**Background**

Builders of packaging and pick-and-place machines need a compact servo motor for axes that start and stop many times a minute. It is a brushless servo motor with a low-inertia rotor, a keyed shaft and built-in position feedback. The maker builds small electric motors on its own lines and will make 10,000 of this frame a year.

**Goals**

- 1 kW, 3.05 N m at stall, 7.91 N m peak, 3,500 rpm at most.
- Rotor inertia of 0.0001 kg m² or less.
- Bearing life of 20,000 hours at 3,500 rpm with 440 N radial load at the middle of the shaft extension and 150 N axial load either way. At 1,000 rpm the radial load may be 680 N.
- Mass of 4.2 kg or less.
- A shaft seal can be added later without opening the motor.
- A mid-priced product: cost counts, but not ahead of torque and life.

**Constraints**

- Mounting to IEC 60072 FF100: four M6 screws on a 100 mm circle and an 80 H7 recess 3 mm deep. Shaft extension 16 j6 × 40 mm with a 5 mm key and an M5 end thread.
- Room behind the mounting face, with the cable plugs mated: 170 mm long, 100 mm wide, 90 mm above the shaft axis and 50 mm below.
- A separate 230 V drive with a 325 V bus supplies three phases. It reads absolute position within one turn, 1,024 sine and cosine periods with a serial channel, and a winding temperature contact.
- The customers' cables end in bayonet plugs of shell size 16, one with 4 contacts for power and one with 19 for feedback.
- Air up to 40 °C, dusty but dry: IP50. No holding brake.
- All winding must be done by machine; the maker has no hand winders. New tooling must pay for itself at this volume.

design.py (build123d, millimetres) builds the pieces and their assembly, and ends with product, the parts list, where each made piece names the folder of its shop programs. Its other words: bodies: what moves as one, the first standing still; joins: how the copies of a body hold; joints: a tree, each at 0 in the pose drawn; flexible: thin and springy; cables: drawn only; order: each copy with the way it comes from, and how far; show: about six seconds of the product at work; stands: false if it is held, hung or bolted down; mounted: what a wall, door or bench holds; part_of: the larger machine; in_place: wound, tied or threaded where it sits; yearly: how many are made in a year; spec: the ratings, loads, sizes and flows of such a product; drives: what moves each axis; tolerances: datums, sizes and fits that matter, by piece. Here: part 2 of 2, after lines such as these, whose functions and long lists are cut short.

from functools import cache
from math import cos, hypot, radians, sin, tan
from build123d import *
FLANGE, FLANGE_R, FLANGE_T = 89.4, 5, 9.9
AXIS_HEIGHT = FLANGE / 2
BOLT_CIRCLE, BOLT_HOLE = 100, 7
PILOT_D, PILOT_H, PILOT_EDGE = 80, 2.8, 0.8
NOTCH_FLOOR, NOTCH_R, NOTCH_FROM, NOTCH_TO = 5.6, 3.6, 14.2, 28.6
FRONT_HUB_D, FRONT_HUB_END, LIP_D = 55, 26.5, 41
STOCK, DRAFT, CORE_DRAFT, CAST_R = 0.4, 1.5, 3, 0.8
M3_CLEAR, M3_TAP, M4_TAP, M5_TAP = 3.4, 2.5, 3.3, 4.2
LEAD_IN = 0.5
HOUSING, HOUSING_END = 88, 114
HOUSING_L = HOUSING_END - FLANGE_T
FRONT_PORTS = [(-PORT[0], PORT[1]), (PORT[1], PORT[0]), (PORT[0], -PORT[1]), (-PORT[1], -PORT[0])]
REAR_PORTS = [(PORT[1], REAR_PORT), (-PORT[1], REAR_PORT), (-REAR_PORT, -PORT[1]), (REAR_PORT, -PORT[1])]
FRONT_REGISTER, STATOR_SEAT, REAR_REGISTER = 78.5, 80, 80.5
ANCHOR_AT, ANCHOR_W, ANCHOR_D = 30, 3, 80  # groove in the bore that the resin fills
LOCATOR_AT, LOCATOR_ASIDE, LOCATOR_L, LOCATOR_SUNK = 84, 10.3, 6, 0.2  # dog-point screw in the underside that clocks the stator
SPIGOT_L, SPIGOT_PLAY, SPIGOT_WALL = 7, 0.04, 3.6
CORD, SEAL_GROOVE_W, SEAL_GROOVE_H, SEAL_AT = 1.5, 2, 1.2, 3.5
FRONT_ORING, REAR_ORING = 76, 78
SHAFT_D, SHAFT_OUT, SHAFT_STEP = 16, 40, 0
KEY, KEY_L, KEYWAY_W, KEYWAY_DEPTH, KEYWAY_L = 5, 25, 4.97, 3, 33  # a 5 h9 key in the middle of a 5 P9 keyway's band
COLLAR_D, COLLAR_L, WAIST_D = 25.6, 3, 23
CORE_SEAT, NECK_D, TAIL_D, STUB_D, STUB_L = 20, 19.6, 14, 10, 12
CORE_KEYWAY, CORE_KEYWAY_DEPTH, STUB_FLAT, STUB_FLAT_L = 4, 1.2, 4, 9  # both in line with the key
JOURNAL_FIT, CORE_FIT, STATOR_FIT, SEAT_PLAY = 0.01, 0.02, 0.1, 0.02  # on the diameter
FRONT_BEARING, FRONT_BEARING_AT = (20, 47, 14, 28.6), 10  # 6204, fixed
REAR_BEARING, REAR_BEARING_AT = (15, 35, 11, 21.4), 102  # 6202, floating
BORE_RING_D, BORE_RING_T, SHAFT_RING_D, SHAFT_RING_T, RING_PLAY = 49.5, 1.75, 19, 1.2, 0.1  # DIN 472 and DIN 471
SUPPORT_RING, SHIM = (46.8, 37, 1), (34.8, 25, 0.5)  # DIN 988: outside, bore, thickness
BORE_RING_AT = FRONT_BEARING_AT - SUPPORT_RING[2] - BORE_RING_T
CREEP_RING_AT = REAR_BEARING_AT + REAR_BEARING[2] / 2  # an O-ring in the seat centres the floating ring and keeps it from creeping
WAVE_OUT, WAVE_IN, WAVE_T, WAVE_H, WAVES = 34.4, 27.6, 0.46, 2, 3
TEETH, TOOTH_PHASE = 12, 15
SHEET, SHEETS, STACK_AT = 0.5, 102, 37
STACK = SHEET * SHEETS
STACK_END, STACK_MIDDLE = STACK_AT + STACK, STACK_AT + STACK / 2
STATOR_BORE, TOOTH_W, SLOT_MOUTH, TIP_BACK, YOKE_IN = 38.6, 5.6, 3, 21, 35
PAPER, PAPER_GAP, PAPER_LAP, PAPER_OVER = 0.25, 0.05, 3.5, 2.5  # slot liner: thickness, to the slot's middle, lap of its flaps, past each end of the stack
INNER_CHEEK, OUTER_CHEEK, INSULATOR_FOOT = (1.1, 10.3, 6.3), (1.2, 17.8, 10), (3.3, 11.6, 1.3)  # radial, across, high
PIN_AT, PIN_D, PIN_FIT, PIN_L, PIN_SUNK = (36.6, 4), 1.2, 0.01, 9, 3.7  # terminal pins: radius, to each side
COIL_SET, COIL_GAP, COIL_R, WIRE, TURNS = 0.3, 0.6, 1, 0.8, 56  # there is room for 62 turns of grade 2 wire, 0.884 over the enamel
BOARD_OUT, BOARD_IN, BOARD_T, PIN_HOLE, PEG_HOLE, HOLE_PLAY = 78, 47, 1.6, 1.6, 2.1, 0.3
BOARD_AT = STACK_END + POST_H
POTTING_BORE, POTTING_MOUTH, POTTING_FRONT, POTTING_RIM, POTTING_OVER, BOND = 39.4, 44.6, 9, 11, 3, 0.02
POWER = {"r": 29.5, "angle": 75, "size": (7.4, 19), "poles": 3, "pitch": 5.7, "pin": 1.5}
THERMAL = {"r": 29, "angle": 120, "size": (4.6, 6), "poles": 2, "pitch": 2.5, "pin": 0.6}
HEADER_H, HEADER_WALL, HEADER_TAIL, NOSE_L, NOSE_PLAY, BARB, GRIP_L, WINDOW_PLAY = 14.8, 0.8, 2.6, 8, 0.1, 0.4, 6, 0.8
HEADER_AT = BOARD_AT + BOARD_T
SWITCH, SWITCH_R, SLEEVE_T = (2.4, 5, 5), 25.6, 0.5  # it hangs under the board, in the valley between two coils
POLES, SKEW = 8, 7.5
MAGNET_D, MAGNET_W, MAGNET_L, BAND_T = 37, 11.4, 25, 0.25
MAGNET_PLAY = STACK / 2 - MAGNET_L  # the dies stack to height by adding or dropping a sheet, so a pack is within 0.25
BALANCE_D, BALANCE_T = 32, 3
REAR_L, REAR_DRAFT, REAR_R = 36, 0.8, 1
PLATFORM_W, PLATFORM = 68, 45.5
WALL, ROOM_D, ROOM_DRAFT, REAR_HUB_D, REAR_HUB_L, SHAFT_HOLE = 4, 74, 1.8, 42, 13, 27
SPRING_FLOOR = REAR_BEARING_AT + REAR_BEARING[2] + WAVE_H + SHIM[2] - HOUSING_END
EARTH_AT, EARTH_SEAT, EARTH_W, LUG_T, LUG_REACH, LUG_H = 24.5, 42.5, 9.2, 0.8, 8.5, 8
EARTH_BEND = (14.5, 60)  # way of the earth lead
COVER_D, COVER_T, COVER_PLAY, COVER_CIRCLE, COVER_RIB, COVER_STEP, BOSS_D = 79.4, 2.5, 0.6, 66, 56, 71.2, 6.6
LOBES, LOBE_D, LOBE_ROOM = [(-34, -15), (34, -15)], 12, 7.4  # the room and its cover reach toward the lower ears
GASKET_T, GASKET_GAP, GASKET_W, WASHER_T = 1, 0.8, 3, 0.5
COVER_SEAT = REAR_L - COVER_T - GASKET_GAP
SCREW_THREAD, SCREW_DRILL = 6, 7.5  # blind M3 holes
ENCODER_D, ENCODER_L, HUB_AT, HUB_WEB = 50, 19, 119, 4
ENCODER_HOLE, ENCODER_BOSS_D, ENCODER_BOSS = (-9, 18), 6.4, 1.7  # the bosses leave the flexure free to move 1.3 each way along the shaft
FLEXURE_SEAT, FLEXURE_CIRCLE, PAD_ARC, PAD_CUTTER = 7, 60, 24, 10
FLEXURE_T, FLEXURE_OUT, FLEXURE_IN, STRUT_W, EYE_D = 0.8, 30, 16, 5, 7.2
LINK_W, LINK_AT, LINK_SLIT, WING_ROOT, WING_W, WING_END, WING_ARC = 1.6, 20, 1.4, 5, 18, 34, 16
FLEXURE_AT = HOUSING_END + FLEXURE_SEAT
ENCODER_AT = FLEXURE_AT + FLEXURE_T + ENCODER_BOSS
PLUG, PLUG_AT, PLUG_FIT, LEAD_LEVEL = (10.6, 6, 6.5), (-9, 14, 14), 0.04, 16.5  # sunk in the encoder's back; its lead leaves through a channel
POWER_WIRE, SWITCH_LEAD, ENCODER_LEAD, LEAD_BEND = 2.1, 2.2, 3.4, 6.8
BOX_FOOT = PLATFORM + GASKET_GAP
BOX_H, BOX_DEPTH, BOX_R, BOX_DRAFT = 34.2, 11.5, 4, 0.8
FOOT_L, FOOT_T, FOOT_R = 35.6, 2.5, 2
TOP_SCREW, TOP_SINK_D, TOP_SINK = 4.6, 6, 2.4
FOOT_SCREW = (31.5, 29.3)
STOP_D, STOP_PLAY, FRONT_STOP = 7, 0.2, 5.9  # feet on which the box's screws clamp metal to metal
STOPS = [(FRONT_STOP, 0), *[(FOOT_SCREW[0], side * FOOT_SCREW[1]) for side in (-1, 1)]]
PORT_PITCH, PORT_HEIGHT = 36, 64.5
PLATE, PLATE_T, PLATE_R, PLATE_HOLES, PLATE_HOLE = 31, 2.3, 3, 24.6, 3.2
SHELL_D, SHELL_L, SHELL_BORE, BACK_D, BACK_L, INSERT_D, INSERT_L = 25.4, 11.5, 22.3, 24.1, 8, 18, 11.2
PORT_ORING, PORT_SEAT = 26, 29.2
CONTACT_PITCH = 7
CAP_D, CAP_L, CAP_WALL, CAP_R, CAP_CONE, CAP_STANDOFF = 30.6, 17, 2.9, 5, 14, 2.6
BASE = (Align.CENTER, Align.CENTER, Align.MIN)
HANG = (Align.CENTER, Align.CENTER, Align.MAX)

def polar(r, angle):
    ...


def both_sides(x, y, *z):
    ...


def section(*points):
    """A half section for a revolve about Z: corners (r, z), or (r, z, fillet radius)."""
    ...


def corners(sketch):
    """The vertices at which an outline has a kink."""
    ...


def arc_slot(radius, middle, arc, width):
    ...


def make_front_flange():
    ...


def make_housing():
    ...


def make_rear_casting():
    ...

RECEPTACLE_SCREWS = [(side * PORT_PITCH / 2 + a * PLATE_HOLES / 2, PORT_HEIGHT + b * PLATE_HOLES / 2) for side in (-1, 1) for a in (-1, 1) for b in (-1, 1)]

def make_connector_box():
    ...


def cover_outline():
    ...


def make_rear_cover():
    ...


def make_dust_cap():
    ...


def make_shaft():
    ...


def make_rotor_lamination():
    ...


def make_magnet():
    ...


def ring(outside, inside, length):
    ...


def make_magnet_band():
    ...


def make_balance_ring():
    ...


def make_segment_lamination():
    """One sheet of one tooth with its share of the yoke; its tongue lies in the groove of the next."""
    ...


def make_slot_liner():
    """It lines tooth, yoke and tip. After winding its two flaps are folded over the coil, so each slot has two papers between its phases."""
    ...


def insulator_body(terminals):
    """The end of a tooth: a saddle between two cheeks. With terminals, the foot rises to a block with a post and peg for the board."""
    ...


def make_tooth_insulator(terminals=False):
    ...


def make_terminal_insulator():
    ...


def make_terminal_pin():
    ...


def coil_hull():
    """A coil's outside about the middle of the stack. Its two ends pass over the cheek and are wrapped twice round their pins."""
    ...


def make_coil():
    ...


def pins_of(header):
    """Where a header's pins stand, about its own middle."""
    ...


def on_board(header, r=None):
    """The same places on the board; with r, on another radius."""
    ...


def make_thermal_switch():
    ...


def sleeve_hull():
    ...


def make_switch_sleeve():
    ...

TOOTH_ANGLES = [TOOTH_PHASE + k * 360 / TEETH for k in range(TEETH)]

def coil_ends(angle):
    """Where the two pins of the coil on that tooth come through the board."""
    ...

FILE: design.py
def make_connection_board():
    with BuildPart() as board:
        add(ring(BOARD_OUT, BOARD_IN, BOARD_T))
        with Locations(*[end for angle in TOOTH_ANGLES for end in coil_ends(angle)]):
            Hole(PIN_HOLE / 2)
        with PolarLocations(PIN_AT[0], TEETH, TOOTH_PHASE):
            Hole(PEG_HOLE / 2)
        with Locations(*on_board(POWER)):
            Hole((POWER["pin"] + HOLE_PLAY) / 2)
        with Locations(*on_board(THERMAL), *on_board(THERMAL, SWITCH_R)):
            Hole((THERMAL["pin"] + HOLE_PLAY) / 2)
    return board.part


def make_potting():
    """Resin cast in the housing round the end turns and the board, about the middle of the stack."""
    bore, mouth, end = POTTING_BORE / 2, POTTING_MOUTH / 2, STACK / 2
    front, anchor, seat, rear = (d / 2 - BOND for d in (FRONT_REGISTER, ANCHOR_D, STATOR_SEAT, REAR_REGISTER))
    groove, board, hub = ANCHOR_AT - STACK_MIDDLE, BOARD_AT - STACK_MIDDLE, FRONT_HUB_D / 2
    with BuildPart() as potting:
        revolve(section((bore, -end), (front, -end), (front, groove + ANCHOR_W), (anchor, groove + ANCHOR_W), (anchor, groove), (front, groove),
                        (front, -end - POTTING_RIM), (hub + 3, -end - POTTING_RIM), (hub + 1, -end - POTTING_FRONT), (bore, -end - POTTING_FRONT)), Axis.Z)
        revolve(section((bore, end), (seat, end), (seat, end + 1), (rear, end + 2), (rear, board + BOARD_T + POTTING_OVER),
                        (mouth, board + BOARD_T + POTTING_OVER), (mouth, end + POTTING_FRONT), (bore, end + POTTING_FRONT)), Axis.Z)
        # it also soaks the winding and fills each slot, notch and relief; only the slots' mouths are drawn
        with PolarLocations((bore + TIP_BACK) / 2 + 0.1, TEETH, TOOTH_PHASE + 180 / TEETH):
            Box(TIP_BACK - bore, SLOT_MOUTH - 2 * BOND, STACK)
        with BuildSketch():
            RegularPolygon(YOKE_IN, TEETH, major_radius=False, rotation=TOOTH_PHASE + 180 / TEETH)
            RegularPolygon(TIP_BACK, TEETH, major_radius=False, rotation=TOOTH_PHASE + 180 / TEETH, mode=Mode.SUBTRACT)
        extrude(amount=end + PAPER_OVER, both=True, mode=Mode.SUBTRACT)
        with Locations((0, 0, board)):
            add(ring(BOARD_OUT, BOARD_IN, BOARD_T), mode=Mode.SUBTRACT)
            with PolarLocations(SWITCH_R, 1, THERMAL["angle"]):
                add(sleeve_hull(), mode=Mode.SUBTRACT)
                add(make_thermal_switch(), mode=Mode.SUBTRACT)
        with Locations((0, 0, board + BOARD_T)):
            for header in (POWER, THERMAL):
                with PolarLocations(header["r"], 1, header["angle"]):
                    add(make_header(header), mode=Mode.SUBTRACT)
        with PolarLocations(0, TEETH, TOOTH_PHASE):
            add(coil_hull(), mode=Mode.SUBTRACT)
            with Locations(Location((0, 0, -end), (180, 0, 0))):
                add(insulator_body(False), mode=Mode.SUBTRACT)
            with Locations((0, 0, end)):
                add(insulator_body(True), mode=Mode.SUBTRACT)
            with Locations(*both_sides(*PIN_AT, end + OUTER_CHEEK[2] - PIN_SUNK)):
                Cylinder(PIN_D / 2, PIN_L, align=BASE, mode=Mode.SUBTRACT)
    return potting.part


# ---------------------------------------------------------------- flexure and gaskets

def make_flexure():
    """Two links tie the encoder to a braced ring, and two more, square to them, tie the ring to the wings.

    Torque only pulls the links (2200 N m/rad, 1400 Hz with the encoder); run-out and growth bend them (160 N/mm across the shaft, 11 along it).
    """
    eye, level = ENCODER_HOLE
    outer, corner = LINK_AT + LINK_W / 2, (Align.MAX, Align.MAX)
    with BuildSketch() as half:
        with BuildLine(mode=Mode.PRIVATE) as strut:
            Line((0, 0), (LINK_AT, level))
        trace(strut.line, STRUT_W)
        with Locations((outer, level + LINK_W / 2)):
            Rectangle(WING_END, WING_END, align=corner, mode=Mode.INTERSECT)
            Rectangle(outer - eye, LINK_W, align=corner)
            Rectangle(LINK_W, level + (LINK_W + WING_W) / 2, align=corner)
        with Locations((WING_END, -WING_W / 2)):
            Rectangle(WING_END - outer - LINK_SLIT, WING_W, align=(Align.MAX, Align.MIN))
            Rectangle(WING_END - outer, WING_ROOT, align=(Align.MAX, Align.MIN))
        fillet(half.vertices().group_by(Axis.X)[-1], 3)
        fillet(half.vertices().sort_by_distance((outer, level + LINK_W / 2, 0))[0], LINK_W)
        with Locations(ENCODER_HOLE):
            Circle(EYE_D / 2)
            Circle(M3_CLEAR / 2, mode=Mode.SUBTRACT)
        add(arc_slot(FLEXURE_CIRCLE / 2, 0, WING_ARC, M3_CLEAR), mode=Mode.SUBTRACT)
    with BuildPart() as flexure:
        with BuildSketch() as plan:
            Circle(FLEXURE_OUT / 2)
            with PolarLocations(0, 2):
                add(half.sketch)
            Circle(FLEXURE_IN / 2, mode=Mode.SUBTRACT)
            fillet(corners(plan.sketch), 0.6)
        extrude(amount=FLEXURE_T)
    return flexure.part


def make_box_gasket():
    """A band that runs inside the box's two rear feet and outside its front one."""
    notch = STOP_D + STOP_PLAY
    with BuildPart() as gasket:
        with BuildSketch() as band:
            Rectangle(FOOT_L, PLATFORM_W - 2 * STOCK, align=(Align.MIN, Align.CENTER))
            with Locations(*[(FOOT_SCREW[0] + notch / 2, side * (FOOT_SCREW[1] + notch / 2)) for side in (-1, 1)]):
                RectangleRounded(2 * notch, 2 * notch, notch / 2, mode=Mode.SUBTRACT)
            offset(amount=-GASKET_W, mode=Mode.SUBTRACT)
            with Locations(STOPS[0]):
                Circle(notch / 2, mode=Mode.SUBTRACT)
            fillet(corners(band.sketch), 0.5)
        extrude(amount=GASKET_T)
    return gasket.part


def make_cover_gasket():
    with BuildPart() as gasket:
        with BuildSketch() as band:
            add(cover_outline())
            Circle(COVER_D / 2 - GASKET_W, mode=Mode.SUBTRACT)
            with Locations(*LOBES):
                Circle((LOBE_D - COVER_PLAY) / 2 - GASKET_W, mode=Mode.SUBTRACT)
            fillet(corners(band.sketch), 1)
        extrude(amount=GASKET_T)
    return gasket.part


# ---------------------------------------------------------------- bought parts

def make_key():  # DIN 6885 B
    with BuildPart() as key:
        Box(KEY, KEY, KEY_L, align=BASE)
        chamfer(key.edges(), 0.25)
    return key.part


def ball_track(bearing):
    """Radius of the circle that the balls run on, and their own."""
    return (bearing[0] + bearing[1]) / 4, (bearing[1] - bearing[0]) * 0.15


def inner_ring(bearing):
    track, ball = ball_track(bearing)
    with BuildPart() as inner:
        add(ring(bearing[3], bearing[0], bearing[2]))
        fillet(inner.edges().filter_by(GeomType.CIRCLE).group_by(SortBy.RADIUS)[0], 0.6)
        with Locations((0, 0, bearing[2] / 2)):
            Torus(track, ball + 0.02, mode=Mode.SUBTRACT)
    return inner.part


def outer_ring(bearing):
    """With its seals, and its balls drawn as one ring"""
    _, outside, width, inside = bearing
    land = outside / 2 - (outside - inside) / 5
    with BuildPart() as outer:
        revolve(section((inside / 2 + 0.1, 0.3), (land, 0.3), (land, 0), (outside / 2, 0, 0.6), (outside / 2, width, 0.6), (land, width), (land, width - 0.3), (inside / 2 + 0.1, width - 0.3)), Axis.Z)
        with Locations((0, 0, width / 2)):
            Torus(*ball_track(bearing))
    return outer.part


def make_bore_ring():  # DIN 472, 47 x 1.75
    with BuildPart() as clip:
        with BuildSketch():
            Circle(BORE_RING_D / 2)
            with Locations((0, 1)):
                Circle(BORE_RING_D / 2 - 3.4, mode=Mode.SUBTRACT)
            with Locations((-6.5, 20), (6.5, 20)):
                Circle(2.8)
                Circle(1.25, mode=Mode.SUBTRACT)
            Rectangle(8, BORE_RING_D, align=(Align.CENTER, Align.MIN), mode=Mode.SUBTRACT)
        extrude(amount=BORE_RING_T)
    return clip.part


def make_shaft_ring():  # DIN 471, 20 x 1.2
    with BuildPart() as clip:
        with BuildSketch():
            with Locations((0, -0.6)):
                Circle(SHAFT_RING_D / 2 + 2)
            with Locations((-2.8, 11.3), (2.8, 11.3)):
                Circle(2)
                Circle(1, mode=Mode.SUBTRACT)
            Circle(SHAFT_RING_D / 2, mode=Mode.SUBTRACT)
            Rectangle(2, SHAFT_RING_D, align=(Align.CENTER, Align.MIN), mode=Mode.SUBTRACT)
        extrude(amount=SHAFT_RING_T)
    return clip.part


def make_wave_spring():
    with BuildPart() as spring:
        for angle in range(5, 356, 10):
            rise = (WAVE_H - WAVE_T) * (1 - cos(radians(WAVES * (angle - 25)))) / 2
            with BuildSketch(Plane.XZ.rotated((0, 0, angle))):
                with Locations(((WAVE_OUT + WAVE_IN) / 4, rise + WAVE_T / 2)):
                    Rectangle((WAVE_OUT - WAVE_IN) / 2, WAVE_T)
        loft()
    return spring.part


def make_oring(bore):
    with BuildPart() as oring:
        Torus((bore + CORD) / 2, CORD / 2)
    return oring.part


def make_cap_screw(length):  # ISO 4762 M3
    with BuildPart() as screw:
        revolve(section((0, -length), (1.15, -length), (1.5, 0.35 - length), (1.5, 0), (2.75, 0), (2.75, 2.7), (2.5, 3), (0, 3)), Axis.Z)
        with BuildSketch(Plane.XY.offset(3)):
            RegularPolygon(1.25, 6, major_radius=False)
        extrude(amount=-1.65, mode=Mode.SUBTRACT)
    return screw.part


def make_button_screw(d, length):  # ISO 7380
    head, height, key = 0.95 * d, 0.55 * d, 0.25 * d + 0.25
    with BuildPart() as screw:
        with BuildSketch(Plane.XZ):
            with BuildLine():
                Polyline((0.42 * d, height), (0, height), (0, -length), (0.38 * d, -length), (d / 2, 0.12 * d - length), (d / 2, 0), (head, 0), (head, 0.15 * height))
                RadiusArc((head, 0.15 * height), (0.42 * d, height), -d)
            make_face()
        revolve(axis=Axis.Z)
        with BuildSketch(Plane.XY.offset(height)):
            RegularPolygon(key, 6, major_radius=False)
        extrude(amount=-0.6 * height, mode=Mode.SUBTRACT)
    return screw.part


def make_flanged_screw():  # ISO 7380-2 M3 x 6
    with BuildPart() as screw:
        add(make_button_screw(3, 6))
        Cylinder(3.45, 0.6, align=BASE)
    return screw.part


def make_locating_screw():  # ISO 4028 M3
    dog = 1.5
    with BuildPart() as screw:
        revolve(section((0, -LOCATOR_L), (0.8, -LOCATOR_L), (1, 0.2 - LOCATOR_L), (1, dog - LOCATOR_L), (1.5, dog + 0.3 - LOCATOR_L), (1.5, 0), (0, 0)), Axis.Z)
        with BuildSketch():
            RegularPolygon(0.75, 6, major_radius=False)
        extrude(amount=-2, mode=Mode.SUBTRACT)
    return screw.part


ENCODER_HOLES = [ENCODER_HOLE, (-ENCODER_HOLE[0], -ENCODER_HOLE[1])]


def make_encoder_body():
    with BuildPart() as body:
        add(ring(ENCODER_D, TAIL_D + 0.2, ENCODER_L))
        chamfer(body.edges().filter_by(GeomType.CIRCLE).group_by(SortBy.RADIUS)[-1], 1)
        with Locations(PLUG_AT):
            Box(*PLUG, align=BASE, mode=Mode.SUBTRACT)
            with Locations((PLUG[0] / 4, -PLUG[1] / 2)):
                Box(1.6, 1.2, PLUG[2], align=BASE, mode=Mode.SUBTRACT)
        with Locations((*PLUG_AT[:2], LEAD_LEVEL - ENCODER_LEAD / 2 - 0.4)):
            Box(ENCODER_LEAD + 1, ENCODER_D, PLUG[2], align=(Align.CENTER, Align.MIN, Align.MIN), mode=Mode.SUBTRACT)
        with Locations(*[(*hole, -ENCODER_BOSS) for hole in ENCODER_HOLES]):
            Cylinder(ENCODER_BOSS_D / 2, ENCODER_BOSS, align=BASE)
            Cylinder(1.5, SCREW_DRILL, align=BASE, mode=Mode.SUBTRACT)
    return body.part


def make_encoder_hub():
    floor, end = STUB_L + 0.5, ENCODER_AT + ENCODER_L - HUB_AT
    with BuildPart() as hub:
        revolve(section((STUB_D / 2 + LEAD_IN, 0), (TAIL_D / 2, 0), (TAIL_D / 2, end), (4.2, end), (4.2, floor + HUB_WEB), (2.15, floor + HUB_WEB), (2.15, floor), (STUB_D / 2, floor), (STUB_D / 2, LEAD_IN)), Axis.Z)
        with BuildSketch(Plane.XY.offset(floor)):  # the flat lies at the encoder's zero
            Circle(STUB_D / 2)
            split(bisect_by=Plane.XZ.offset(STUB_FLAT + SEAT_PLAY))
        extrude(amount=-STUB_FLAT_L)
    return hub.part


def make_encoder_plug():
    with BuildPart() as plug:
        Box(PLUG[0] + PLUG_FIT, *PLUG[1:], align=BASE)
        with Locations((PLUG[0] / 4, -PLUG[1] / 2)):
            Box(1.4, 1, PLUG[2], align=BASE)  # the key
    return plug.part


def nose_outline(header, play):
    """What a plug puts into its header; one cut corner keys it."""
    with BuildSketch() as outline:
        Rectangle(*[side - 2 * (HEADER_WALL + play) for side in header["size"]])
        chamfer(outline.vertices().group_by(Axis.X)[-1].sort_by(Axis.Y)[0], 1)
    return outline.sketch


def make_header(header):
    """It stands on the board at Z = 0; the plug's barb catches in the window of its outer wall. Its contacts are left off"""
    thick, wide = header["size"]
    with BuildPart() as body:
        Box(thick, wide, HEADER_H, align=BASE)
        chamfer(body.edges().group_by(Axis.Z)[-1], 0.3)
        with BuildSketch(Plane.XY.offset(HEADER_H)):
            add(nose_outline(header, 0))
        extrude(amount=-NOSE_L, mode=Mode.SUBTRACT)
        with Locations((thick / 2, 0, HEADER_H - NOSE_L + 1)):
            Box(2 * HEADER_WALL + 0.2, wide / 3 + 0.2, 2.1, align=BASE, mode=Mode.SUBTRACT)
        with Locations(*pins_of(header)):
            Cylinder(header["pin"] / 2, HEADER_TAIL, align=HANG)
    return body.part


def make_plug(header):
    """Its grip lands on the header at Z = 0."""
    thick, wide = header["size"]
    side = thick / 2 - HEADER_WALL - NOSE_PLAY
    with BuildPart() as plug:
        Box(thick, wide, GRIP_L, align=BASE)
        extrude(nose_outline(header, NOSE_PLAY), amount=NOSE_PLAY - NOSE_L, dir=(0, 0, 1))
        extrude(section((side, 1.2 - NOSE_L), (side + NOSE_PLAY + BARB, 2.8 - NOSE_L), (side + NOSE_PLAY + BARB, 3 - NOSE_L), (side, 3 - NOSE_L)), amount=wide / 6, both=True)
    return plug.part


def make_receptacle(contacts, pin):
    """A square-flange bayonet receptacle; Z points out of the box. Its polarising keys are left off"""
    front = PLATE_T + SHELL_L
    with BuildPart() as receptacle:
        with BuildSketch():
            RectangleRounded(PLATE, PLATE, PLATE_R)
            with GridLocations(PLATE_HOLES, PLATE_HOLES, 2, 2):
                Circle(PLATE_HOLE / 2, mode=Mode.SUBTRACT)
        extrude(amount=PLATE_T)
        fillet(receptacle.faces().sort_by(Axis.Z)[-1].outer_wire().edges(), 0.3)
        revolve(section((0, -INSERT_L), (INSERT_D / 2, -INSERT_L), (INSERT_D / 2, -BACK_L), (BACK_D / 2, -BACK_L, 1), (BACK_D / 2, 0), (SHELL_D / 2, 0),
                        (SHELL_D / 2, front, 0.4), (SHELL_BORE / 2, front), (SHELL_BORE / 2, PLATE_T), (0, PLATE_T)), Axis.Z)
        with PolarLocations(SHELL_D / 2, 3, 90):
            with Locations((0, 0, front - 3)):
                Cylinder(1, 1.8, rotation=(0, 90, 0))  # bayonet studs
        with Locations(*[(x, y, PLATE_T) for x, y in contacts]):
            Cylinder(pin / 2, SHELL_L - 3, align=BASE)
    return receptacle.part


POWER_CONTACTS = [(a * CONTACT_PITCH / 2, b * CONTACT_PITCH / 2) for a in (-1, 1) for b in (-1, 1)]
FEEDBACK_CONTACTS = [(0, 0), *[polar(CONTACT_PITCH / 2, a) for a in range(0, 360, 60)], *[polar(CONTACT_PITCH, a) for a in range(0, 360, 30)]]


def make_earth_washer():  # DIN 137 M4, pressed flat
    return ring(9, 4.3, WASHER_T)


def make_earth_lug():
    with BuildPart() as lug:
        with BuildSketch():
            Circle(4)
            with Locations((LUG_REACH / 2, 0)):
                SlotCenterToCenter(LUG_REACH, 3.6)
            Circle(2.15, mode=Mode.SUBTRACT)
        extrude(amount=LUG_T)
        with Locations((LUG_REACH, 0)):
            Cylinder(1.7, LUG_H, align=BASE)
    return lug.part


# ---------------------------------------------------------------- assembly

def at(x, across=0, up=0, turn=0):
    """A place at station x whose Z points to the rear."""
    return Location(Plane((x, across, AXIS_HEIGHT + up), x_dir=(0, 1, 0), z_dir=(1, 0, 0))) * Rot(0, 0, turn)


def forward(x, across=0, up=0, turn=0):
    """The same with Z toward the shaft end."""
    return at(x, across, up, turn) * Rot(180, 0, 0)


def upright(x, across, up, turn=0):
    return Location((x, across, AXIS_HEIGHT + up), turn)


GASKET_SUNK = (GASKET_T - GASKET_GAP) / 2
COVER_AT = HOUSING_END + COVER_SEAT + GASKET_GAP
CONTACTS_AT = HOUSING_END + INSERT_L
RISER = CONTACTS_AT + LEAD_BEND  # station at which the leads rise through the hatch
ROWS = ((STACK_AT + MAGNET_PLAY / 2, -SKEW / 2), (STACK_MIDDLE + MAGNET_PLAY / 2, SKEW / 2))
PLUGS_AT = HEADER_AT + HEADER_H


def on_header(x, header, r=None):
    return at(x, turn=header["angle"]) * Pos(r or header["r"], 0)


def rotor_sheet(k):
    """The second pack lies turned over."""
    return at(STACK_AT + k * SHEET, turn=-SKEW / 2) if k < SHEETS // 2 else forward(STACK_AT + (k + 1) * SHEET, turn=180 + SKEW / 2)


if __name__ == "__main__":
    segment_lamination, rotor_lamination = make_segment_lamination(), make_rotor_lamination()
    insulator, coil, magnet, balance_ring = make_tooth_insulator(), make_coil(), make_magnet(), make_balance_ring()
    terminal_insulator, pin, liner = make_terminal_insulator(), make_terminal_pin(), make_slot_liner()
    dust_cap, port_oring = make_dust_cap(), make_oring(PORT_ORING)
    flange_screw, casting_screw, flexure_screw = make_cap_screw(10), make_cap_screw(45), make_flanged_screw()
    screw_8, screw_6 = (make_button_screw(3, length) for length in (8, 6))
    assembly = Compound(children=[
        at(0) * make_front_flange(),  # Front flange-1
        at(FLANGE_T) * make_housing(),  # Housing-1
        at(HOUSING_END) * make_rear_casting(),  # Rear casting-1
        at(COVER_AT) * make_rear_cover(),  # Rear cover-1
        upright(HOUSING_END, 0, BOX_FOOT) * make_connector_box(),  # Connector box-1
        *[forward(STACK_AT, turn=a) * insulator for a in TOOTH_ANGLES],  # Tooth insulator
        *[at(STACK_END, turn=a) * terminal_insulator for a in TOOTH_ANGLES],  # Terminal insulator
        *[at(STACK_END + OUTER_CHEEK[2] - PIN_SUNK, *end) * pin for a in TOOTH_ANGLES for end in coil_ends(a)],  # Terminal pin
        *[place(STACK_MIDDLE, turn=a) * liner for a in TOOTH_ANGLES for place in (forward, at)],  # Slot liner
        *[at(STACK_MIDDLE, turn=a) * coil for a in TOOTH_ANGLES],  # Coil
        on_header(BOARD_AT, THERMAL, SWITCH_R) * make_thermal_switch(),  # Thermal switch-1
        on_header(BOARD_AT, THERMAL, SWITCH_R) * make_switch_sleeve(),  # Switch sleeve-1
        on_header(HEADER_AT, POWER) * make_header(POWER),  # Power header-1
        on_header(HEADER_AT, THERMAL) * make_header(THERMAL),  # Switch header-1
        on_header(PLUGS_AT, POWER) * make_plug(POWER),  # Power plug-1
        on_header(PLUGS_AT, THERMAL) * make_plug(THERMAL),  # Switch plug-1
        upright(LOCATOR_AT, LOCATOR_ASIDE, LOCATOR_SUNK - HOUSING / 2) * Rot(180, 0, 0) * make_locating_screw(),  # Stator locating screw-1
        at(BOARD_AT) * make_connection_board(),  # Connection board-1
        at(STACK_MIDDLE) * make_potting(),  # Potting-1
        at(0) * make_shaft(),  # Shaft-1
        at(-SHAFT_OUT, up=KEYWAY_DEPTH - SHAFT_D / 2 - KEY / 2) * make_key(),  # Key-1
        *[at(x, turn=skew + k * 360 / POLES) * magnet for x, skew in ROWS for k in range(POLES)],  # Magnet
        at(ROWS[0][0]) * make_magnet_band(),  # Magnet band-1
        *[at(x) * balance_ring for x in (STACK_AT - BALANCE_T, STACK_END)],  # Balance ring
        at(FRONT_BEARING_AT) * outer_ring(FRONT_BEARING),  # Front bearing outer ring-1
        at(FRONT_BEARING_AT) * inner_ring(FRONT_BEARING),  # Front bearing inner ring-1
        at(REAR_BEARING_AT) * outer_ring(REAR_BEARING),  # Rear bearing outer ring-1
        at(REAR_BEARING_AT) * inner_ring(REAR_BEARING),  # Rear bearing inner ring-1
        at(BORE_RING_AT + BORE_RING_T) * ring(*SUPPORT_RING),  # Support ring-1
        at(BORE_RING_AT, turn=90) * make_bore_ring(),  # Bore retaining ring-1
        at(FRONT_BEARING_AT - SHAFT_RING_T, turn=90) * make_shaft_ring(),  # Shaft retaining ring-1
        at(REAR_BEARING_AT + REAR_BEARING[2]) * make_wave_spring(),  # Wave spring-1
        at(HOUSING_END + SPRING_FLOOR - SHIM[2]) * ring(*SHIM),  # Spring shim-1
        at(CREEP_RING_AT) * make_oring(REAR_BEARING[1]),  # Bearing O-ring-1
        at(FLANGE_T + SEAL_AT) * make_oring(FRONT_ORING),  # Front O-ring-1
        at(HOUSING_END - SEAL_AT) * make_oring(REAR_ORING),  # Rear O-ring-1
        at(ENCODER_AT) * make_encoder_body(),  # Encoder body-1
        at(HUB_AT) * make_encoder_hub(),  # Encoder hub-1
        at(ENCODER_AT + PLUG_AT[2], *PLUG_AT[:2]) * make_encoder_plug(),  # Encoder plug-1
        at(FLEXURE_AT) * make_flexure(),  # Encoder flexure-1
        at(HUB_AT + STUB_L + 0.5 + HUB_WEB) * make_button_screw(4, 12),  # Encoder screw-1
        *[forward(FLEXURE_AT, *hole) * flexure_screw for hole in ENCODER_HOLES],  # Flexure screw
        *[at(FLEXURE_AT + FLEXURE_T, side * FLEXURE_CIRCLE / 2) * flexure_screw for side in (-1, 1)],  # Flexure screw
        forward(HOUSING_END, PORT_PITCH / 2, PORT_HEIGHT) * make_receptacle(POWER_CONTACTS, 2.4),  # Power receptacle-1
        forward(HOUSING_END, -PORT_PITCH / 2, PORT_HEIGHT) * make_receptacle(FEEDBACK_CONTACTS, 1.6),  # Feedback receptacle-1
        *[at(HOUSING_END + SEAL_GROOVE_H / 2, side * PORT_PITCH / 2, PORT_HEIGHT) * port_oring for side in (-1, 1)],  # Receptacle O-ring
        *[forward(HOUSING_END - PLATE_T - CAP_STANDOFF, side * PORT_PITCH / 2, PORT_HEIGHT) * dust_cap for side in (-1, 1)],  # Dust cap
        upright(HOUSING_END, 0, PLATFORM - GASKET_SUNK) * make_box_gasket(),  # Box gasket-1
        at(HOUSING_END + COVER_SEAT - GASKET_SUNK) * make_cover_gasket(),  # Cover gasket-1
        upright(HOUSING_END + EARTH_AT, 0, EARTH_SEAT, 90) * make_earth_lug(),  # Earth lug-1
        upright(HOUSING_END + EARTH_AT, 0, EARTH_SEAT + LUG_T) * make_earth_washer(),  # Earth washer-1
        upright(HOUSING_END + EARTH_AT, 0, EARTH_SEAT + LUG_T + WASHER_T) * make_button_screw(4, 6),  # Earth screw-1
        *[forward(NOTCH_FLOOR, *port) * flange_screw for port in FRONT_PORTS],  # Flange screw
        *[at(HOUSING_END + REAR_L, *port) * casting_screw for port in REAR_PORTS],  # Rear casting screw
        upright(HOUSING_END + TOP_SCREW, 0, BOX_FOOT + BOX_H - TOP_SINK) * make_cap_screw(40),  # Box top screw-1
        *[upright(HOUSING_END + FOOT_SCREW[0], side * FOOT_SCREW[1], BOX_FOOT + FOOT_T) * screw_8 for side in (-1, 1)],  # Box foot screw
        *[forward(HOUSING_END - PLATE_T, *hole) * screw_6 for hole in RECEPTACLE_SCREWS],  # Receptacle screw
        *[at(COVER_AT + COVER_T, *polar(COVER_CIRCLE / 2, a)) * screw_8 for a in range(45, 360, 90)],  # Cover screw
        *[rotor_sheet(k) * rotor_lamination for k in range(SHEETS)],  # Rotor lamination
        *[at(STACK_AT + k * SHEET, turn=a) * segment_lamination for a in TOOTH_ANGLES for k in range(SHEETS)],  # Stator segment lamination
    ])


def copies(piece, count, first=1):
    return [f"{piece}-{k}" for k in range(first, first + count)]


def point(x, across=0, up=0):
    return [x, across, AXIS_HEIGHT + up]


def male_thread(length):
    return [{"male": True, "d": 3, "pitch": 0.5, "from": [0, 0, 0], "to": [0, 0, -length]}]


def motor_bearing(number):
    return {"bought": f"ball bearing {number}-2RS C3, seals and polyurea grease for 150 C", "material": "bearing steel 100Cr6", "finish": "steel"}


def sealing_screw(head, length, grams):
    """Its head seats on the metal; the O-ring in a groove under the head isn't drawn"""
    return {"bought": f"{head} sealing screw M3 x {length} with an O-ring under its head", "material": "steel", "finish": "blackened steel", "grams": grams, "threads": male_thread(length)}


def lead(d, colour, *way):
    """A wire inside the motor, through places (station, across, up) with the way it heads there."""
    return {"d": d, "finish": f"{colour} plastic", "through": [["frame", point(*place), heading] for place, heading in way]}


def to_contact(across, up):
    """The last bend of a lead, from upright into the back of its receptacle; leads of the upper row pass behind the others."""
    bend = LEAD_BEND + (POWER_WIRE + 0.4 if up > PORT_HEIGHT else 0)
    return ((CONTACTS_AT + bend, across, up - bend), UP), ((CONTACTS_AT, across, up), FORE)


def plug_lead(d, colour, pole, across, contact):
    """From a plug's pole up through the hatch to a receptacle's contact."""
    return lead(d, colour, ((PLUGS_AT + GRIP_L, *pole), AFT), ((RISER, across, EARTH_SEAT), UP), *to_contact(*contact))

def power_contact(k):
    return PORT_PITCH / 2 + POWER_CONTACTS[k][0], PORT_HEIGHT + POWER_CONTACTS[k][1]


AFT, FORE, UP, DOWN = [1, 0, 0], [-1, 0, 0], [0, 0, 1], [0, 0, -1]
SEGMENTS = [copies("Stator segment lamination", SHEETS, 1 + k * SHEETS) for k in range(TEETH)]
ROTOR_SHEETS = copies("Rotor lamination", SHEETS)
PACKS = ROTOR_SHEETS[:SHEETS // 2], ROTOR_SHEETS[SHEETS // 2:]
INSULATORS, COILS, MAGNETS = copies("Tooth insulator", TEETH) + copies("Terminal insulator", TEETH), copies("Coil", TEETH), copies("Magnet", 2 * POLES)
PINS, LINERS = copies("Terminal pin", 2 * TEETH), copies("Slot liner", 2 * TEETH)
HEADERS = ["Power header-1", "Switch header-1"]
MAGNET_WAYS = [[0, *polar(1, skew + k * 360 / POLES)] for _, skew in ROWS for k in range(POLES)]
ENCODER = "absolute single-turn sin/cos encoder, 1024 periods, 5 V 0.1 A, to 120 C, 50 mm, blind hollow shaft 10 with a flat, counts up clockwise seen from its hub, memory for the commutation offset"
LOAD_POINT = point(-SHAFT_OUT / 2)

product = {
    "name": "Low-inertia servo motor, 1 kW, 100 mm frame",
    "yearly": 10000,
    "pieces": {
        "Front flange": {"folder": "front_flange", "material": "aluminium A380", "finish": "aluminium"},
        "Housing": {"folder": "housing", "material": "aluminium 6063-T6", "finish": "black paint"},
        "Rear casting": {"folder": "rear_casting", "material": "aluminium A380", "finish": "black paint"},
        "Rear cover": {"folder": "rear_cover", "material": "aluminium A380", "finish": "black paint"},
        "Connector box": {"folder": "connector_box", "material": "aluminium A380", "finish": "black paint"},
        "Tooth insulator": {"folder": "tooth_insulator", "material": "PPS-GF40", "finish": "#e6dcc0 plastic"},
        "Terminal insulator": {"folder": "terminal_insulator", "material": "PPS-GF40", "finish": "#e6dcc0 plastic"},
        "Terminal pin": {"bought": f"tinned terminal pin {PIN_D} x {PIN_L} with a knurled foot", "material": "copper", "finish": "tin", "grams": 0.09},  # the knurl isn't drawn
        "Slot liner": {"bought": f"aramid insulating paper {PAPER} mm, class 220, 8 kV", "material": "aramid paper", "finish": "#efe6c8 plastic", "flexible": True, "grams": 0.5},  # the inserter cuts and creases it from the roll
        "Coil": {"bought": f"enamelled copper winding wire {WIRE} mm, grade 2, class 200, {TURNS} turns", "material": "copper", "finish": "copper", "grams": 35},  # all wound one way: current toward the star makes the tooth's tip a north pole
        "Thermal switch": {"bought": "bimetal thermal switch, normally closed, 155 C, 250 V 2 A", "finish": "white plastic", "grams": 0.5},
        "Switch sleeve": {"bought": f"insulating cap of aramid paper and polyimide film for a thermal switch, wall {SLEEVE_T}, reinforced insulation 4 kV, class 200", "material": "aramid paper", "finish": "#d9a441 plastic", "grams": 0.1},
        "Power header": {"bought": "keyed 3-pole board connector, tinned copper terminals at 5.7 mm pitch, 600 V 23 A, 180 C", "finish": "black plastic", "grams": 4},
        "Power plug": {"bought": "keyed 3-pole latching crimp plug, 5.7 mm pitch, 600 V 23 A, 180 C", "finish": "black plastic", "grams": 4},
        "Switch header": {"bought": "keyed 2-pole board connector, tinned brass terminals at 2.5 mm pitch, 250 V 3 A, 180 C", "finish": "white plastic", "grams": 0.6},
        "Switch plug": {"bought": "keyed 2-pole latching crimp plug, 2.5 mm pitch, 250 V 3 A, 180 C", "finish": "white plastic", "grams": 0.5},
        "Stator locating screw": {"bought": f"dog-point set screw ISO 4028 M3 x {LOCATOR_L}", "material": "steel", "finish": "blackened steel", "grams": 0.2, "threads": male_thread(LOCATOR_L - 1.8)},  # with thread lock
        "Connection board": {"folder": "connection_board", "material": "FR4", "finish": "green plastic"},
        "Potting": {"bought": "epoxy potting resin, class 180, heat-conducting", "material": "epoxy resin", "finish": "#7a3b2a plastic", "grams": 135},
        "Shaft": {"folder": "shaft", "material": "alloy steel 42CrMo4", "finish": "steel"},
        "Key": {"bought": "parallel key DIN 6885 B 5 h9 x 5 x 25", "material": "steel C45", "finish": "blackened steel", "grams": 5},
        "Magnet": {"bought": f"NdFeB N42UH loaf magnet {MAGNET_W} x 3 x {MAGNET_L}, nickel plated", "finish": "nickel", "grams": 5.8},
        "Magnet band": {"bought": "resin-impregnated glass banding tape 0.25 mm, class 200", "finish": "#d8cf9a plastic", "grams": 3},
        "Balance ring": {"folder": "balance_ring", "material": "stainless steel 304", "finish": "stainless steel"},
        "Front bearing outer ring": motor_bearing(6204),
        "Front bearing inner ring": motor_bearing(6204),
        "Rear bearing outer ring": motor_bearing(6202),
        "Rear bearing inner ring": motor_bearing(6202),
        "Bore retaining ring": {"bought": "circlip DIN 472 47 x 1.75", "material": "spring steel", "finish": "blackened steel", "flexible": True, "grams": 6},
        "Shaft retaining ring": {"bought": "circlip DIN 471 20 x 1.2", "material": "spring steel", "finish": "blackened steel", "flexible": True, "grams": 1},
        "Wave spring": {"bought": "wave spring for a 35 mm bore, 3 waves, strip 3.4 x 0.46, free height 3.8, 100 N at 2", "material": "spring steel", "finish": "blackened steel", "flexible": True, "grams": 1},
        "Support ring": {"bought": "shim ring DIN 988 37 x 47 x 1", "material": "spring steel", "finish": "steel", "grams": 5},
        "Spring shim": {"bought": "shim ring DIN 988 25 x 35 x 0.5", "material": "spring steel", "finish": "steel", "grams": 1.8},
        "Bearing O-ring": {"bought": f"ORING {REAR_BEARING[1]}x{CORD}", "material": "rubber FKM"},
        "Front O-ring": {"bought": f"ORING {FRONT_ORING}x{CORD}", "material": "rubber FKM"},
        "Rear O-ring": {"bought": f"ORING {REAR_ORING}x{CORD}", "material": "rubber FKM"},
        "Encoder body": {"bought": ENCODER, "finish": "aluminium", "grams": 85,
                         "threads": [{"male": False, "d": 3, "pitch": 0.5, "from": [*hole, -ENCODER_BOSS], "to": [*hole, SCREW_DRILL - ENCODER_BOSS]} for hole in ENCODER_HOLES]},
        "Encoder hub": {"bought": ENCODER, "finish": "steel", "grams": 15},
        "Encoder plug": {"bought": "keyed 8-pole crimp plug, 1.25 mm pitch, 1 A", "finish": "white plastic", "grams": 1},
        "Encoder flexure": {"folder": "encoder_flexure", "material": "stainless spring steel 301", "finish": "stainless steel"},
        "Power receptacle": {"bought": "bayonet receptacle, shell size 16, 4 pins, 600 V 23 A", "finish": "black paint", "grams": 45},
        "Feedback receptacle": {"bought": "bayonet receptacle, shell size 16, 19 pins, 250 V 5 A", "finish": "black paint", "grams": 45},
        "Receptacle O-ring": {"bought": f"ORING {PORT_ORING}x{CORD}", "material": "rubber NBR"},
        "Dust cap": {"folder": "dust_cap", "material": "TPE", "finish": "#e0201c plastic"},
        "Box gasket": {"folder": "box_gasket", "material": "rubber NBR", "finish": "black rubber"},
        "Cover gasket": {"folder": "cover_gasket", "material": "rubber NBR", "finish": "black rubber"},
        "Earth lug": {"bought": "angled ring terminal M4 for 1.5 mm2 earth wire", "material": "copper", "finish": "tin", "grams": 1},
        "Earth washer": {"bought": "DIN137 M4"},
        "Earth screw": {"bought": "ISO7380 M4x6"},
        "Encoder screw": {"bought": "ISO7380 M4x12"},  # with thread lock
        "Flexure screw": {"bought": "flanged button head screw ISO 7380-2 M3 x 6", "material": "steel", "finish": "blackened steel", "grams": 0.6, "threads": male_thread(6)},  # with thread lock
        "Flange screw": {"bought": "ISO4762 M3x10", "finish": "blackened steel"},  # with thread lock
        "Rear casting screw": {"bought": "ISO4762 M3x45", "finish": "blackened steel"},  # with thread lock
        "Box top screw": sealing_screw("socket cap", 40, 2.3),  # with thread lock
        "Box foot screw": {"bought": "ISO7380 M3x8", "finish": "blackened steel"},  # with thread lock
        "Receptacle screw": {"bought": "ISO7380 M3x6", "finish": "blackened steel"},  # with thread lock
        "Cover screw": sealing_screw("button head", 8, 0.6),  # with thread lock
        "Rotor lamination": {"folder": "rotor_lamination", "material": "electrical steel M400-50A", "finish": "steel"},
        "Stator segment lamination": {"folder": "segment_lamination", "material": "electrical steel M400-50A", "finish": "steel"},
    },
    "bodies": {
        "frame": ["Front flange-1", "Housing-1"],
        "rotor": ["Shaft-1", "Key-1", *ROTOR_SHEETS, *MAGNETS, "Magnet band-1", *copies("Balance ring", 2), "Front bearing inner ring-1",
                  "Rear bearing inner ring-1", "Shaft retaining ring-1", "Encoder hub-1", "Encoder screw-1"],
    },
    "joins": [
        *[[a, b, "glue"] for stack in SEGMENTS for a, b in zip(stack, stack[1:])],  # dots of glue in the die, on the tooth and clear of the seams
        *[[stack[SHEETS // 2], SEGMENTS[k - 1][SHEETS // 2], "weld"] for k, stack in enumerate(SEGMENTS)],
        [SEGMENTS[0][SHEETS // 2], "Housing-1", "press"],
        *[[coil, INSULATORS[k + end], "linked"] for k, coil in enumerate(COILS) for end in (0, TEETH)],
        *[[liner, COILS[k // 2], "glue"] for k, liner in enumerate(LINERS)],  # by the resin that soaks the winding
        *[[pin, INSULATORS[TEETH + k // 2], "press"] for k, pin in enumerate(PINS)],
        *[[pin, COILS[k // 2], "solder"] for k, pin in enumerate(PINS)],
        *[[piece, "Connection board-1", "solder"] for piece in (*PINS, *HEADERS, "Thermal switch-1")],
        ["Switch sleeve-1", "Thermal switch-1", "glue"],
        *[[piece, "Potting-1", "glue"] for piece in (*COILS, *INSULATORS, *[stack[end] for stack in SEGMENTS for end in (0, -1)], "Switch sleeve-1", "Connection board-1", "Housing-1")],
        *[[a, b, "glue"] for pack in PACKS for a, b in zip(pack, pack[1:])],  # dots of glue in the die make two packs
        *[[sheet, "Shaft-1", "glue"] for sheet in ROTOR_SHEETS],  # retaining compound fills the play; the tabs carry the torque
        *[[piece, "Shaft-1", "press"] for piece in (*copies("Balance ring", 2), "Front bearing inner ring-1", "Rear bearing inner ring-1", "Key-1")],  # the balance rings are reamed, and shut the packs in
        *[[balance, sheet, "glue"] for balance, sheet in zip(copies("Balance ring", 2), (ROTOR_SHEETS[0], ROTOR_SHEETS[-1]))],  # the same compound bonds each ring to its seat and its pack
        *[[magnet, ROTOR_SHEETS[SHEETS // 4 + k // POLES * SHEETS // 2], "magnet"] for k, magnet in enumerate(MAGNETS)],  # each is also glued to all 51 sheets under it
        *[[magnet, "Magnet band-1", "glue"] for magnet in MAGNETS],
        ["Front bearing outer ring-1", "Front flange-1", "glue"],  # dismountable retaining compound, against creep and end play when the flange is warm
        ["Power plug-1", "Power header-1", "snap"],
        ["Switch plug-1", "Switch header-1", "snap"],
        ["Bore retaining ring-1", "Front flange-1", "snap"],
        ["Shaft retaining ring-1", "Shaft-1", "snap"],
        ["Encoder plug-1", "Encoder body-1", "press"],  # it also latches in its socket
        ["Dust cap-1", "Feedback receptacle-1", "press"],
        ["Dust cap-2", "Power receptacle-1", "press"],
    ],
    "joints": [{"name": "shaft", "type": "hinge", "on": "frame", "moves": "rotor", "at": point(FRONT_BEARING_AT + FRONT_BEARING[2] / 2), "axis": FORE}],
    "drives": [{"joint": "shaft", "by": ["Coil-1", "Magnet band-1"], "rated": 3.05, "peak": 7.91, "speed": 21000, "brake": False}],
    # Rails, all from the separate drive, which also holds the mains fuses, the stop circuit and the current limit:
    # - motor: 230 V three-phase PWM on a 325 V bus, amplitude 6.1 A lasting and 19.3 A peak; power receptacle U, V, W -> three 1.5 mm2 leads -> keyed power plug -> connection board -> terminal pins -> coils in star
    #   U is brown, V black, W blue; in that order they turn the shaft clockwise seen from the drive end (IEC 60034-8), the way the encoder counts up
    # - earth: fourth pin of the power receptacle -> 1.5 mm2 lead -> lug under a screw of its own in the rear casting
    # - encoder: 5 V 0.1 A and common, with sine, cosine and data pairs; feedback receptacle -> eight-core lead -> keyed plug
    # - thermal switch: 24 V 10 mA input of the drive; feedback receptacle -> two-core lead -> keyed switch plug -> two tracks, 5.5 clear of all copper of the winding -> switch in its 4 kV sleeve
    # All leads are class 180, 600 V, and end in crimp contacts. Both signal leads are jacketed, and rise on the other side of the hatch from the phases.
    # The plugs' leads are cut 15 longer than drawn and the earth lead 40; the slack lies in the hatch
    "cables": [
        *[plug_lead(POWER_WIRE, colour, pole, across, power_contact(k)) for colour, pole, across, k in zip(("brown", "black", "blue"), on_board(POWER), (16.5, 9, 4), (2, 0, 1))],
        lead(POWER_WIRE, "green", ((HOUSING_END + EARTH_AT, LUG_REACH, EARTH_SEAT + LUG_H), UP), ((HOUSING_END + EARTH_AT, *EARTH_BEND), [0, 1, 1]),
             ((CONTACTS_AT, PORT_PITCH / 2 + CONTACT_PITCH / 2, PORT_HEIGHT + CONTACT_PITCH / 2), FORE)),
        lead(ENCODER_LEAD, "grey", ((ENCODER_AT + LEAD_LEVEL, PLUG_AT[0], PLUG_AT[1] + PLUG[1] / 2), UP), ((ENCODER_AT + LEAD_LEVEL, PLUG_AT[0], ENCODER_D / 2), UP),
             ((ENCODER_AT + LEAD_LEVEL, -15, PLATFORM + 6), UP), ((CONTACTS_AT, -PORT_PITCH / 2, PORT_HEIGHT), FORE)),
        plug_lead(SWITCH_LEAD, "white", polar(THERMAL["r"], THERMAL["angle"]), -15, (-PORT_PITCH / 2, PORT_HEIGHT - CONTACT_PITCH)),
    ],
    "order": [
        *[{"group": f"segment {k + 1}", "steps": [
            {"put": stack[:1]},
            *[{"put": [sheet], "from": AFT, "travel": 10} for sheet in stack[1:]],
            {"put": [INSULATORS[k]], "from": FORE, "travel": 10},
            {"put": [INSULATORS[k + TEETH]], "from": AFT, "travel": 10},
            {"put": PINS[2 * k:2 * k + 2], "from": AFT, "travel": 10},
            *[{"put": [LINERS[2 * k + n]], "from": [0, *polar(1, TOOTH_ANGLES[k] + side)], "travel": 10} for n, side in enumerate((-90, 90))],
            {"put": [COILS[k]], "in_place": "wound"}]} for k, stack in enumerate(SEGMENTS)],
        {"group": "board", "steps": [
            {"put": ["Connection board-1"]},
            {"put": HEADERS, "from": AFT, "travel": 10},
            {"put": ["Thermal switch-1"], "from": FORE, "travel": 10},
            {"put": ["Switch sleeve-1"], "from": FORE, "travel": 10}]},
        {"group": "stator", "steps": [
            {"put": ["@segment 1"]},
            *[{"put": [f"@segment {k + 1}"], "from": AFT, "travel": 85} for k in range(1, TEETH)],
            {"put": ["@board"], "from": AFT, "travel": 15}]},
        {"group": "rotor", "steps": [
            {"put": ["Shaft-1"]},
            *[{"put": [piece], "from": AFT, "travel": 100} for piece in ("Balance ring-1", *ROTOR_SHEETS, "Balance ring-2")],  # the sheets go on as two packs
            *[{"put": [magnet], "from": way, "travel": 15} for magnet, way in zip(MAGNETS, MAGNET_WAYS)],
            {"put": ["Magnet band-1"], "in_place": "wound"},  # then magnetised with a north pole over the keyway, and balanced
            # the shaft's drive end stands on the anvil, and a sleeve presses on the inner ring alone
            {"put": ["Rear bearing outer ring-1", "Rear bearing inner ring-1"], "from": AFT, "travel": 35}]},
        {"group": "front end", "steps": [
            {"put": ["Front flange-1"]},
            {"put": ["Front bearing outer ring-1", "Front bearing inner ring-1"], "from": FORE, "travel": 30},
            {"put": ["Support ring-1"], "from": FORE, "travel": 20},
            {"put": ["Bore retaining ring-1"], "from": FORE, "travel": 20},
            {"put": ["Front O-ring-1"], "from": AFT, "travel": 20},
            {"put": ["@rotor"], "from": AFT, "travel": 70},  # the ram bears on the shaft's rear end; a tube through the seal recess backs the front bearing's inner ring
            {"put": ["Shaft retaining ring-1"], "from": FORE, "travel": 55}]},
        {"group": "rear end", "steps": [
            {"put": ["Rear casting-1"]},
            {"put": ["Rear O-ring-1"], "from": FORE, "travel": 20},
            {"put": ["Spring shim-1"], "from": FORE, "travel": 20},
            {"put": ["Wave spring-1"], "from": FORE, "travel": 20},
            {"put": ["Bearing O-ring-1"], "from": FORE, "travel": 20}]},
        {"group": "encoder", "steps": [
            {"put": ["Encoder body-1", "Encoder hub-1"]},
            {"put": ["Encoder flexure-1"], "from": FORE, "travel": 15},
            {"put": copies("Flexure screw", 2), "from": FORE, "travel": 15}]},
        {"group": "wired box", "steps": [
            {"put": ["Connector box-1"]},
            {"put": copies("Receptacle O-ring", 2), "from": FORE, "travel": 10},
            {"put": ["Power receptacle-1", "Feedback receptacle-1"], "from": FORE, "travel": 20},  # each with its tested harness, plugs first through the bore
            {"put": copies("Receptacle screw", 8), "from": FORE, "travel": 25}]},
        {"put": ["Housing-1"]},
        {"put": ["Stator locating screw-1"], "from": DOWN, "travel": 10},
        {"put": ["@stator"], "from": AFT, "travel": 95},  # into the housing at 200 C, with 0.2 of play at least; headers up, and the jig notch opposite them over the locating screw
        {"put": ["Potting-1"], "in_place": "poured"},  # under vacuum, round a mandrel; it carries the heat out and keeps the stator from sliding when the housing is hot
        {"put": ["@rear end"], "from": AFT, "travel": 40},
        {"put": copies("Rear casting screw", 4), "from": AFT, "travel": 50},
        # The housing stands on its rear casting. The shaft is lowered between two centres, the lower one reaching up through the stator, so the magnets cannot pull it aside.
        {"put": ["@front end"], "from": FORE, "travel": 130},
        {"put": copies("Flange screw", 4), "from": FORE, "travel": 25},
        {"put": ["Box gasket-1"], "from": UP, "travel": 15},
        {"put": ["Earth lug-1"], "from": UP, "travel": 30},  # the box is held beside the hatch
        {"put": ["Earth washer-1"], "from": UP, "travel": 15},
        {"put": ["Earth screw-1"], "from": UP, "travel": 15},
        {"put": ["@wired box"], "from": UP, "travel": 20},  # its three plugs drop through the hatch
        {"put": ["Box top screw-1", *copies("Box foot screw", 2)], "from": UP, "travel": 45},
        {"put": ["Power plug-1", "Switch plug-1"], "from": AFT, "travel": 45},  # in the empty encoder room
        {"put": ["@encoder"], "from": AFT, "travel": 40},
        {"put": ["Encoder screw-1", "Encoder plug-1"], "from": AFT, "travel": 45},
        # Phasing: locating screw, tabs and flat set the encoder's zero within 2 degrees of the magnets. Direct current from U to V and W locks the rotor with its key down,
        # the encoder is turned to zero in the wings' slots, these screws are tightened, and the offset that is left is written to its memory.
        {"put": copies("Flexure screw", 2, 3), "from": AFT, "travel": 45},
        {"put": ["Cover gasket-1"], "from": AFT, "travel": 15},
        {"put": ["Rear cover-1"], "from": AFT, "travel": 15},
        {"put": copies("Cover screw", 4), "from": AFT, "travel": 15},
        {"put": ["Key-1"], "from": DOWN, "travel": 10},
        {"put": copies("Dust cap", 2), "from": FORE, "travel": 20},
    ],
    # The lengths from the front bearing to the encoder add up to 0.3 each way, against the flexure's 1.3; those to the wave spring keep it at 80 to 120 N.
    "tolerances": {
        "Front flange": {"general": "ISO 2768-mK", "datums": [[FLANGE / 2 - 2, 0, 0], [PILOT_D / 2, 0, -1]], "features": [
            {"at": [PILOT_D / 2, 0, -1], "size": [-0.009, 0.012], "ra": 1.6},  # 80 j6 with its lower limit opened to what turning holds
            {"at": [0, 0, FRONT_BEARING_AT + 6], "size": [-0.011, 0.014], "position": 0.03, "ra": 0.8},  # 47 G7
            {"at": [(FRONT_REGISTER - SPIGOT_PLAY) / 2, 0, FLANGE_T + 1], "size": "js7", "position": 0.03},
            {"at": [LIP_D / 2 + 1.5, 0, FRONT_BEARING_AT + FRONT_BEARING[2]], "place": 0.03},  # lip
            {"at": [BORE_RING_D / 2 - 0.5, 0, BORE_RING_AT - RING_PLAY], "place": 0.03},  # groove
            {"at": [FLANGE / 2 - 1, 0, FLANGE_T], "place": 0.05}]},  # back face
        "Housing": {"general": "ISO 2768-mK", "datums": [[HOUSING / 2 - 2, 0, 0], [FRONT_REGISTER / 2, 0, SPIGOT_L]], "features": [
            {"at": [FRONT_REGISTER / 2, 0, SPIGOT_L], "size": "H7"},
            {"at": [STATOR_SEAT / 2, 0, STACK_MIDDLE - FLANGE_T], "size": "JS7", "position": 0.03, "ra": 1.6},
            {"at": [REAR_REGISTER / 2, 0, HOUSING_L - SPIGOT_L], "size": "H7", "position": 0.03},
            {"at": [HOUSING / 2 - 2, 0, HOUSING_L], "place": 0.05}]},  # length
        "Rear casting": {"general": "ISO 2768-mK", "datums": [[0, PLATFORM - 2, 0], [(REAR_REGISTER - SPIGOT_PLAY) / 2, 0, -1]], "features": [
            {"at": [(REAR_REGISTER - SPIGOT_PLAY) / 2, 0, -1], "size": "js7"},
            {"at": [0, 0, 2 - REAR_HUB_L], "size": [-0.011, 0.005], "position": 0.03, "ra": 0.8},  # 35 G6: the outer ring slides under the spring
            {"at": [SHAFT_HOLE / 2 + 2, 0, SPRING_FLOOR], "place": 0.05},  # floor under the spring
            *[{"at": [side * FLEXURE_CIRCLE / 2, 3, FLEXURE_SEAT], "place": 0.05} for side in (-1, 1)]]},  # pads
        "Shaft": {"general": "ISO 2768-mK", "datums": [[COLLAR_D / 2 - 1, 0, FRONT_BEARING_AT + FRONT_BEARING[2]], [FRONT_BEARING[0] / 2, 0, FRONT_BEARING_AT + 6]], "features": [
            {"at": [SHAFT_D / 2, 0, -SHAFT_OUT / 2], "size": [-0.003, 0.008], "position": 0.035, "ra": 0.8},  # 16 j6
            {"at": [0, (KEYWAY_DEPTH - SHAFT_D) / 2, KEYWAY_L - SHAFT_OUT], "size": [-0.012, 0.018]},  # keyway 5 P9: both flanks and the round end, cut in one pass
            {"at": [FRONT_BEARING[0] / 2, 0, FRONT_BEARING_AT + 6], "size": [-0.008, 0.005], "ra": 0.4},  # 20 k6
            {"at": [CORE_SEAT / 2, 0, STACK_MIDDLE], "size": [-0.005, 0.008], "position": 0.02},  # 20 n6
            {"at": [REAR_BEARING[0] / 2, 0, REAR_BEARING_AT + 6], "size": [-0.009, 0.002], "position": 0.01, "ra": 0.4},  # 15 k6
            {"at": [STUB_D / 2, 0, HUB_AT + 2], "size": [0, 0.009], "position": 0.01, "ra": 0.8},  # encoder stub, 0.011 to 0.02 under its hub
            {"at": [SHAFT_RING_D / 2 + 0.25, 0, FRONT_BEARING_AT - SHAFT_RING_T - RING_PLAY], "place": 0.05},  # groove
            {"at": [NECK_D / 2 - 1, 0, REAR_BEARING_AT], "place": 0.1},  # rear bearing's shoulder
            {"at": [TAIL_D / 2 - 1, 0, HUB_AT], "place": 0.1}]},  # encoder's shoulder
        "Balance ring": {"general": "ISO 2768-mK", "datums": [[BALANCE_D / 2 - 2, 0, BALANCE_T], [CORE_SEAT / 2, 0, BALANCE_T / 2]], "features": [
            {"at": [CORE_SEAT / 2, 0, BALANCE_T / 2], "size": "H6"}]},
    },
    "show": [
        *[{"move": {"shaft": angle}, "seconds": 0.6} for angle in (90, 180, 270, 0)],
        {"move": {"shaft": 1440}, "seconds": 2.4, "steady": True},
        {"move": {"shaft": 1080}, "seconds": 1.2},
    ],
    "stands": False,
    "mounted": ["Front flange-1"],
    "part_of": "machine axis",
    "spec": {
        "size": [193, FLANGE, 126],  # 190 long without the heads of the rear screws
        "grams": 3700, "volts": 230, "watts": 1000, "ip": 50, "rpm": 3500,
        "mates": [["Front flange-1", f"PCD {BOLT_CIRCLE}"], ["Shaft-1", "M5"]],
        # the radial load is that allowed at 1000 rpm; at 3500 rpm it is 440 N
        "loads": [{"on": "Shaft-1", "newtons": 680, "way": DOWN, "at": LOAD_POINT}, {"on": "Shaft-1", "newtons": 150, "way": AFT, "at": LOAD_POINT}, {"joint": "shaft", "newton_metres": 7.91}],
    },
}
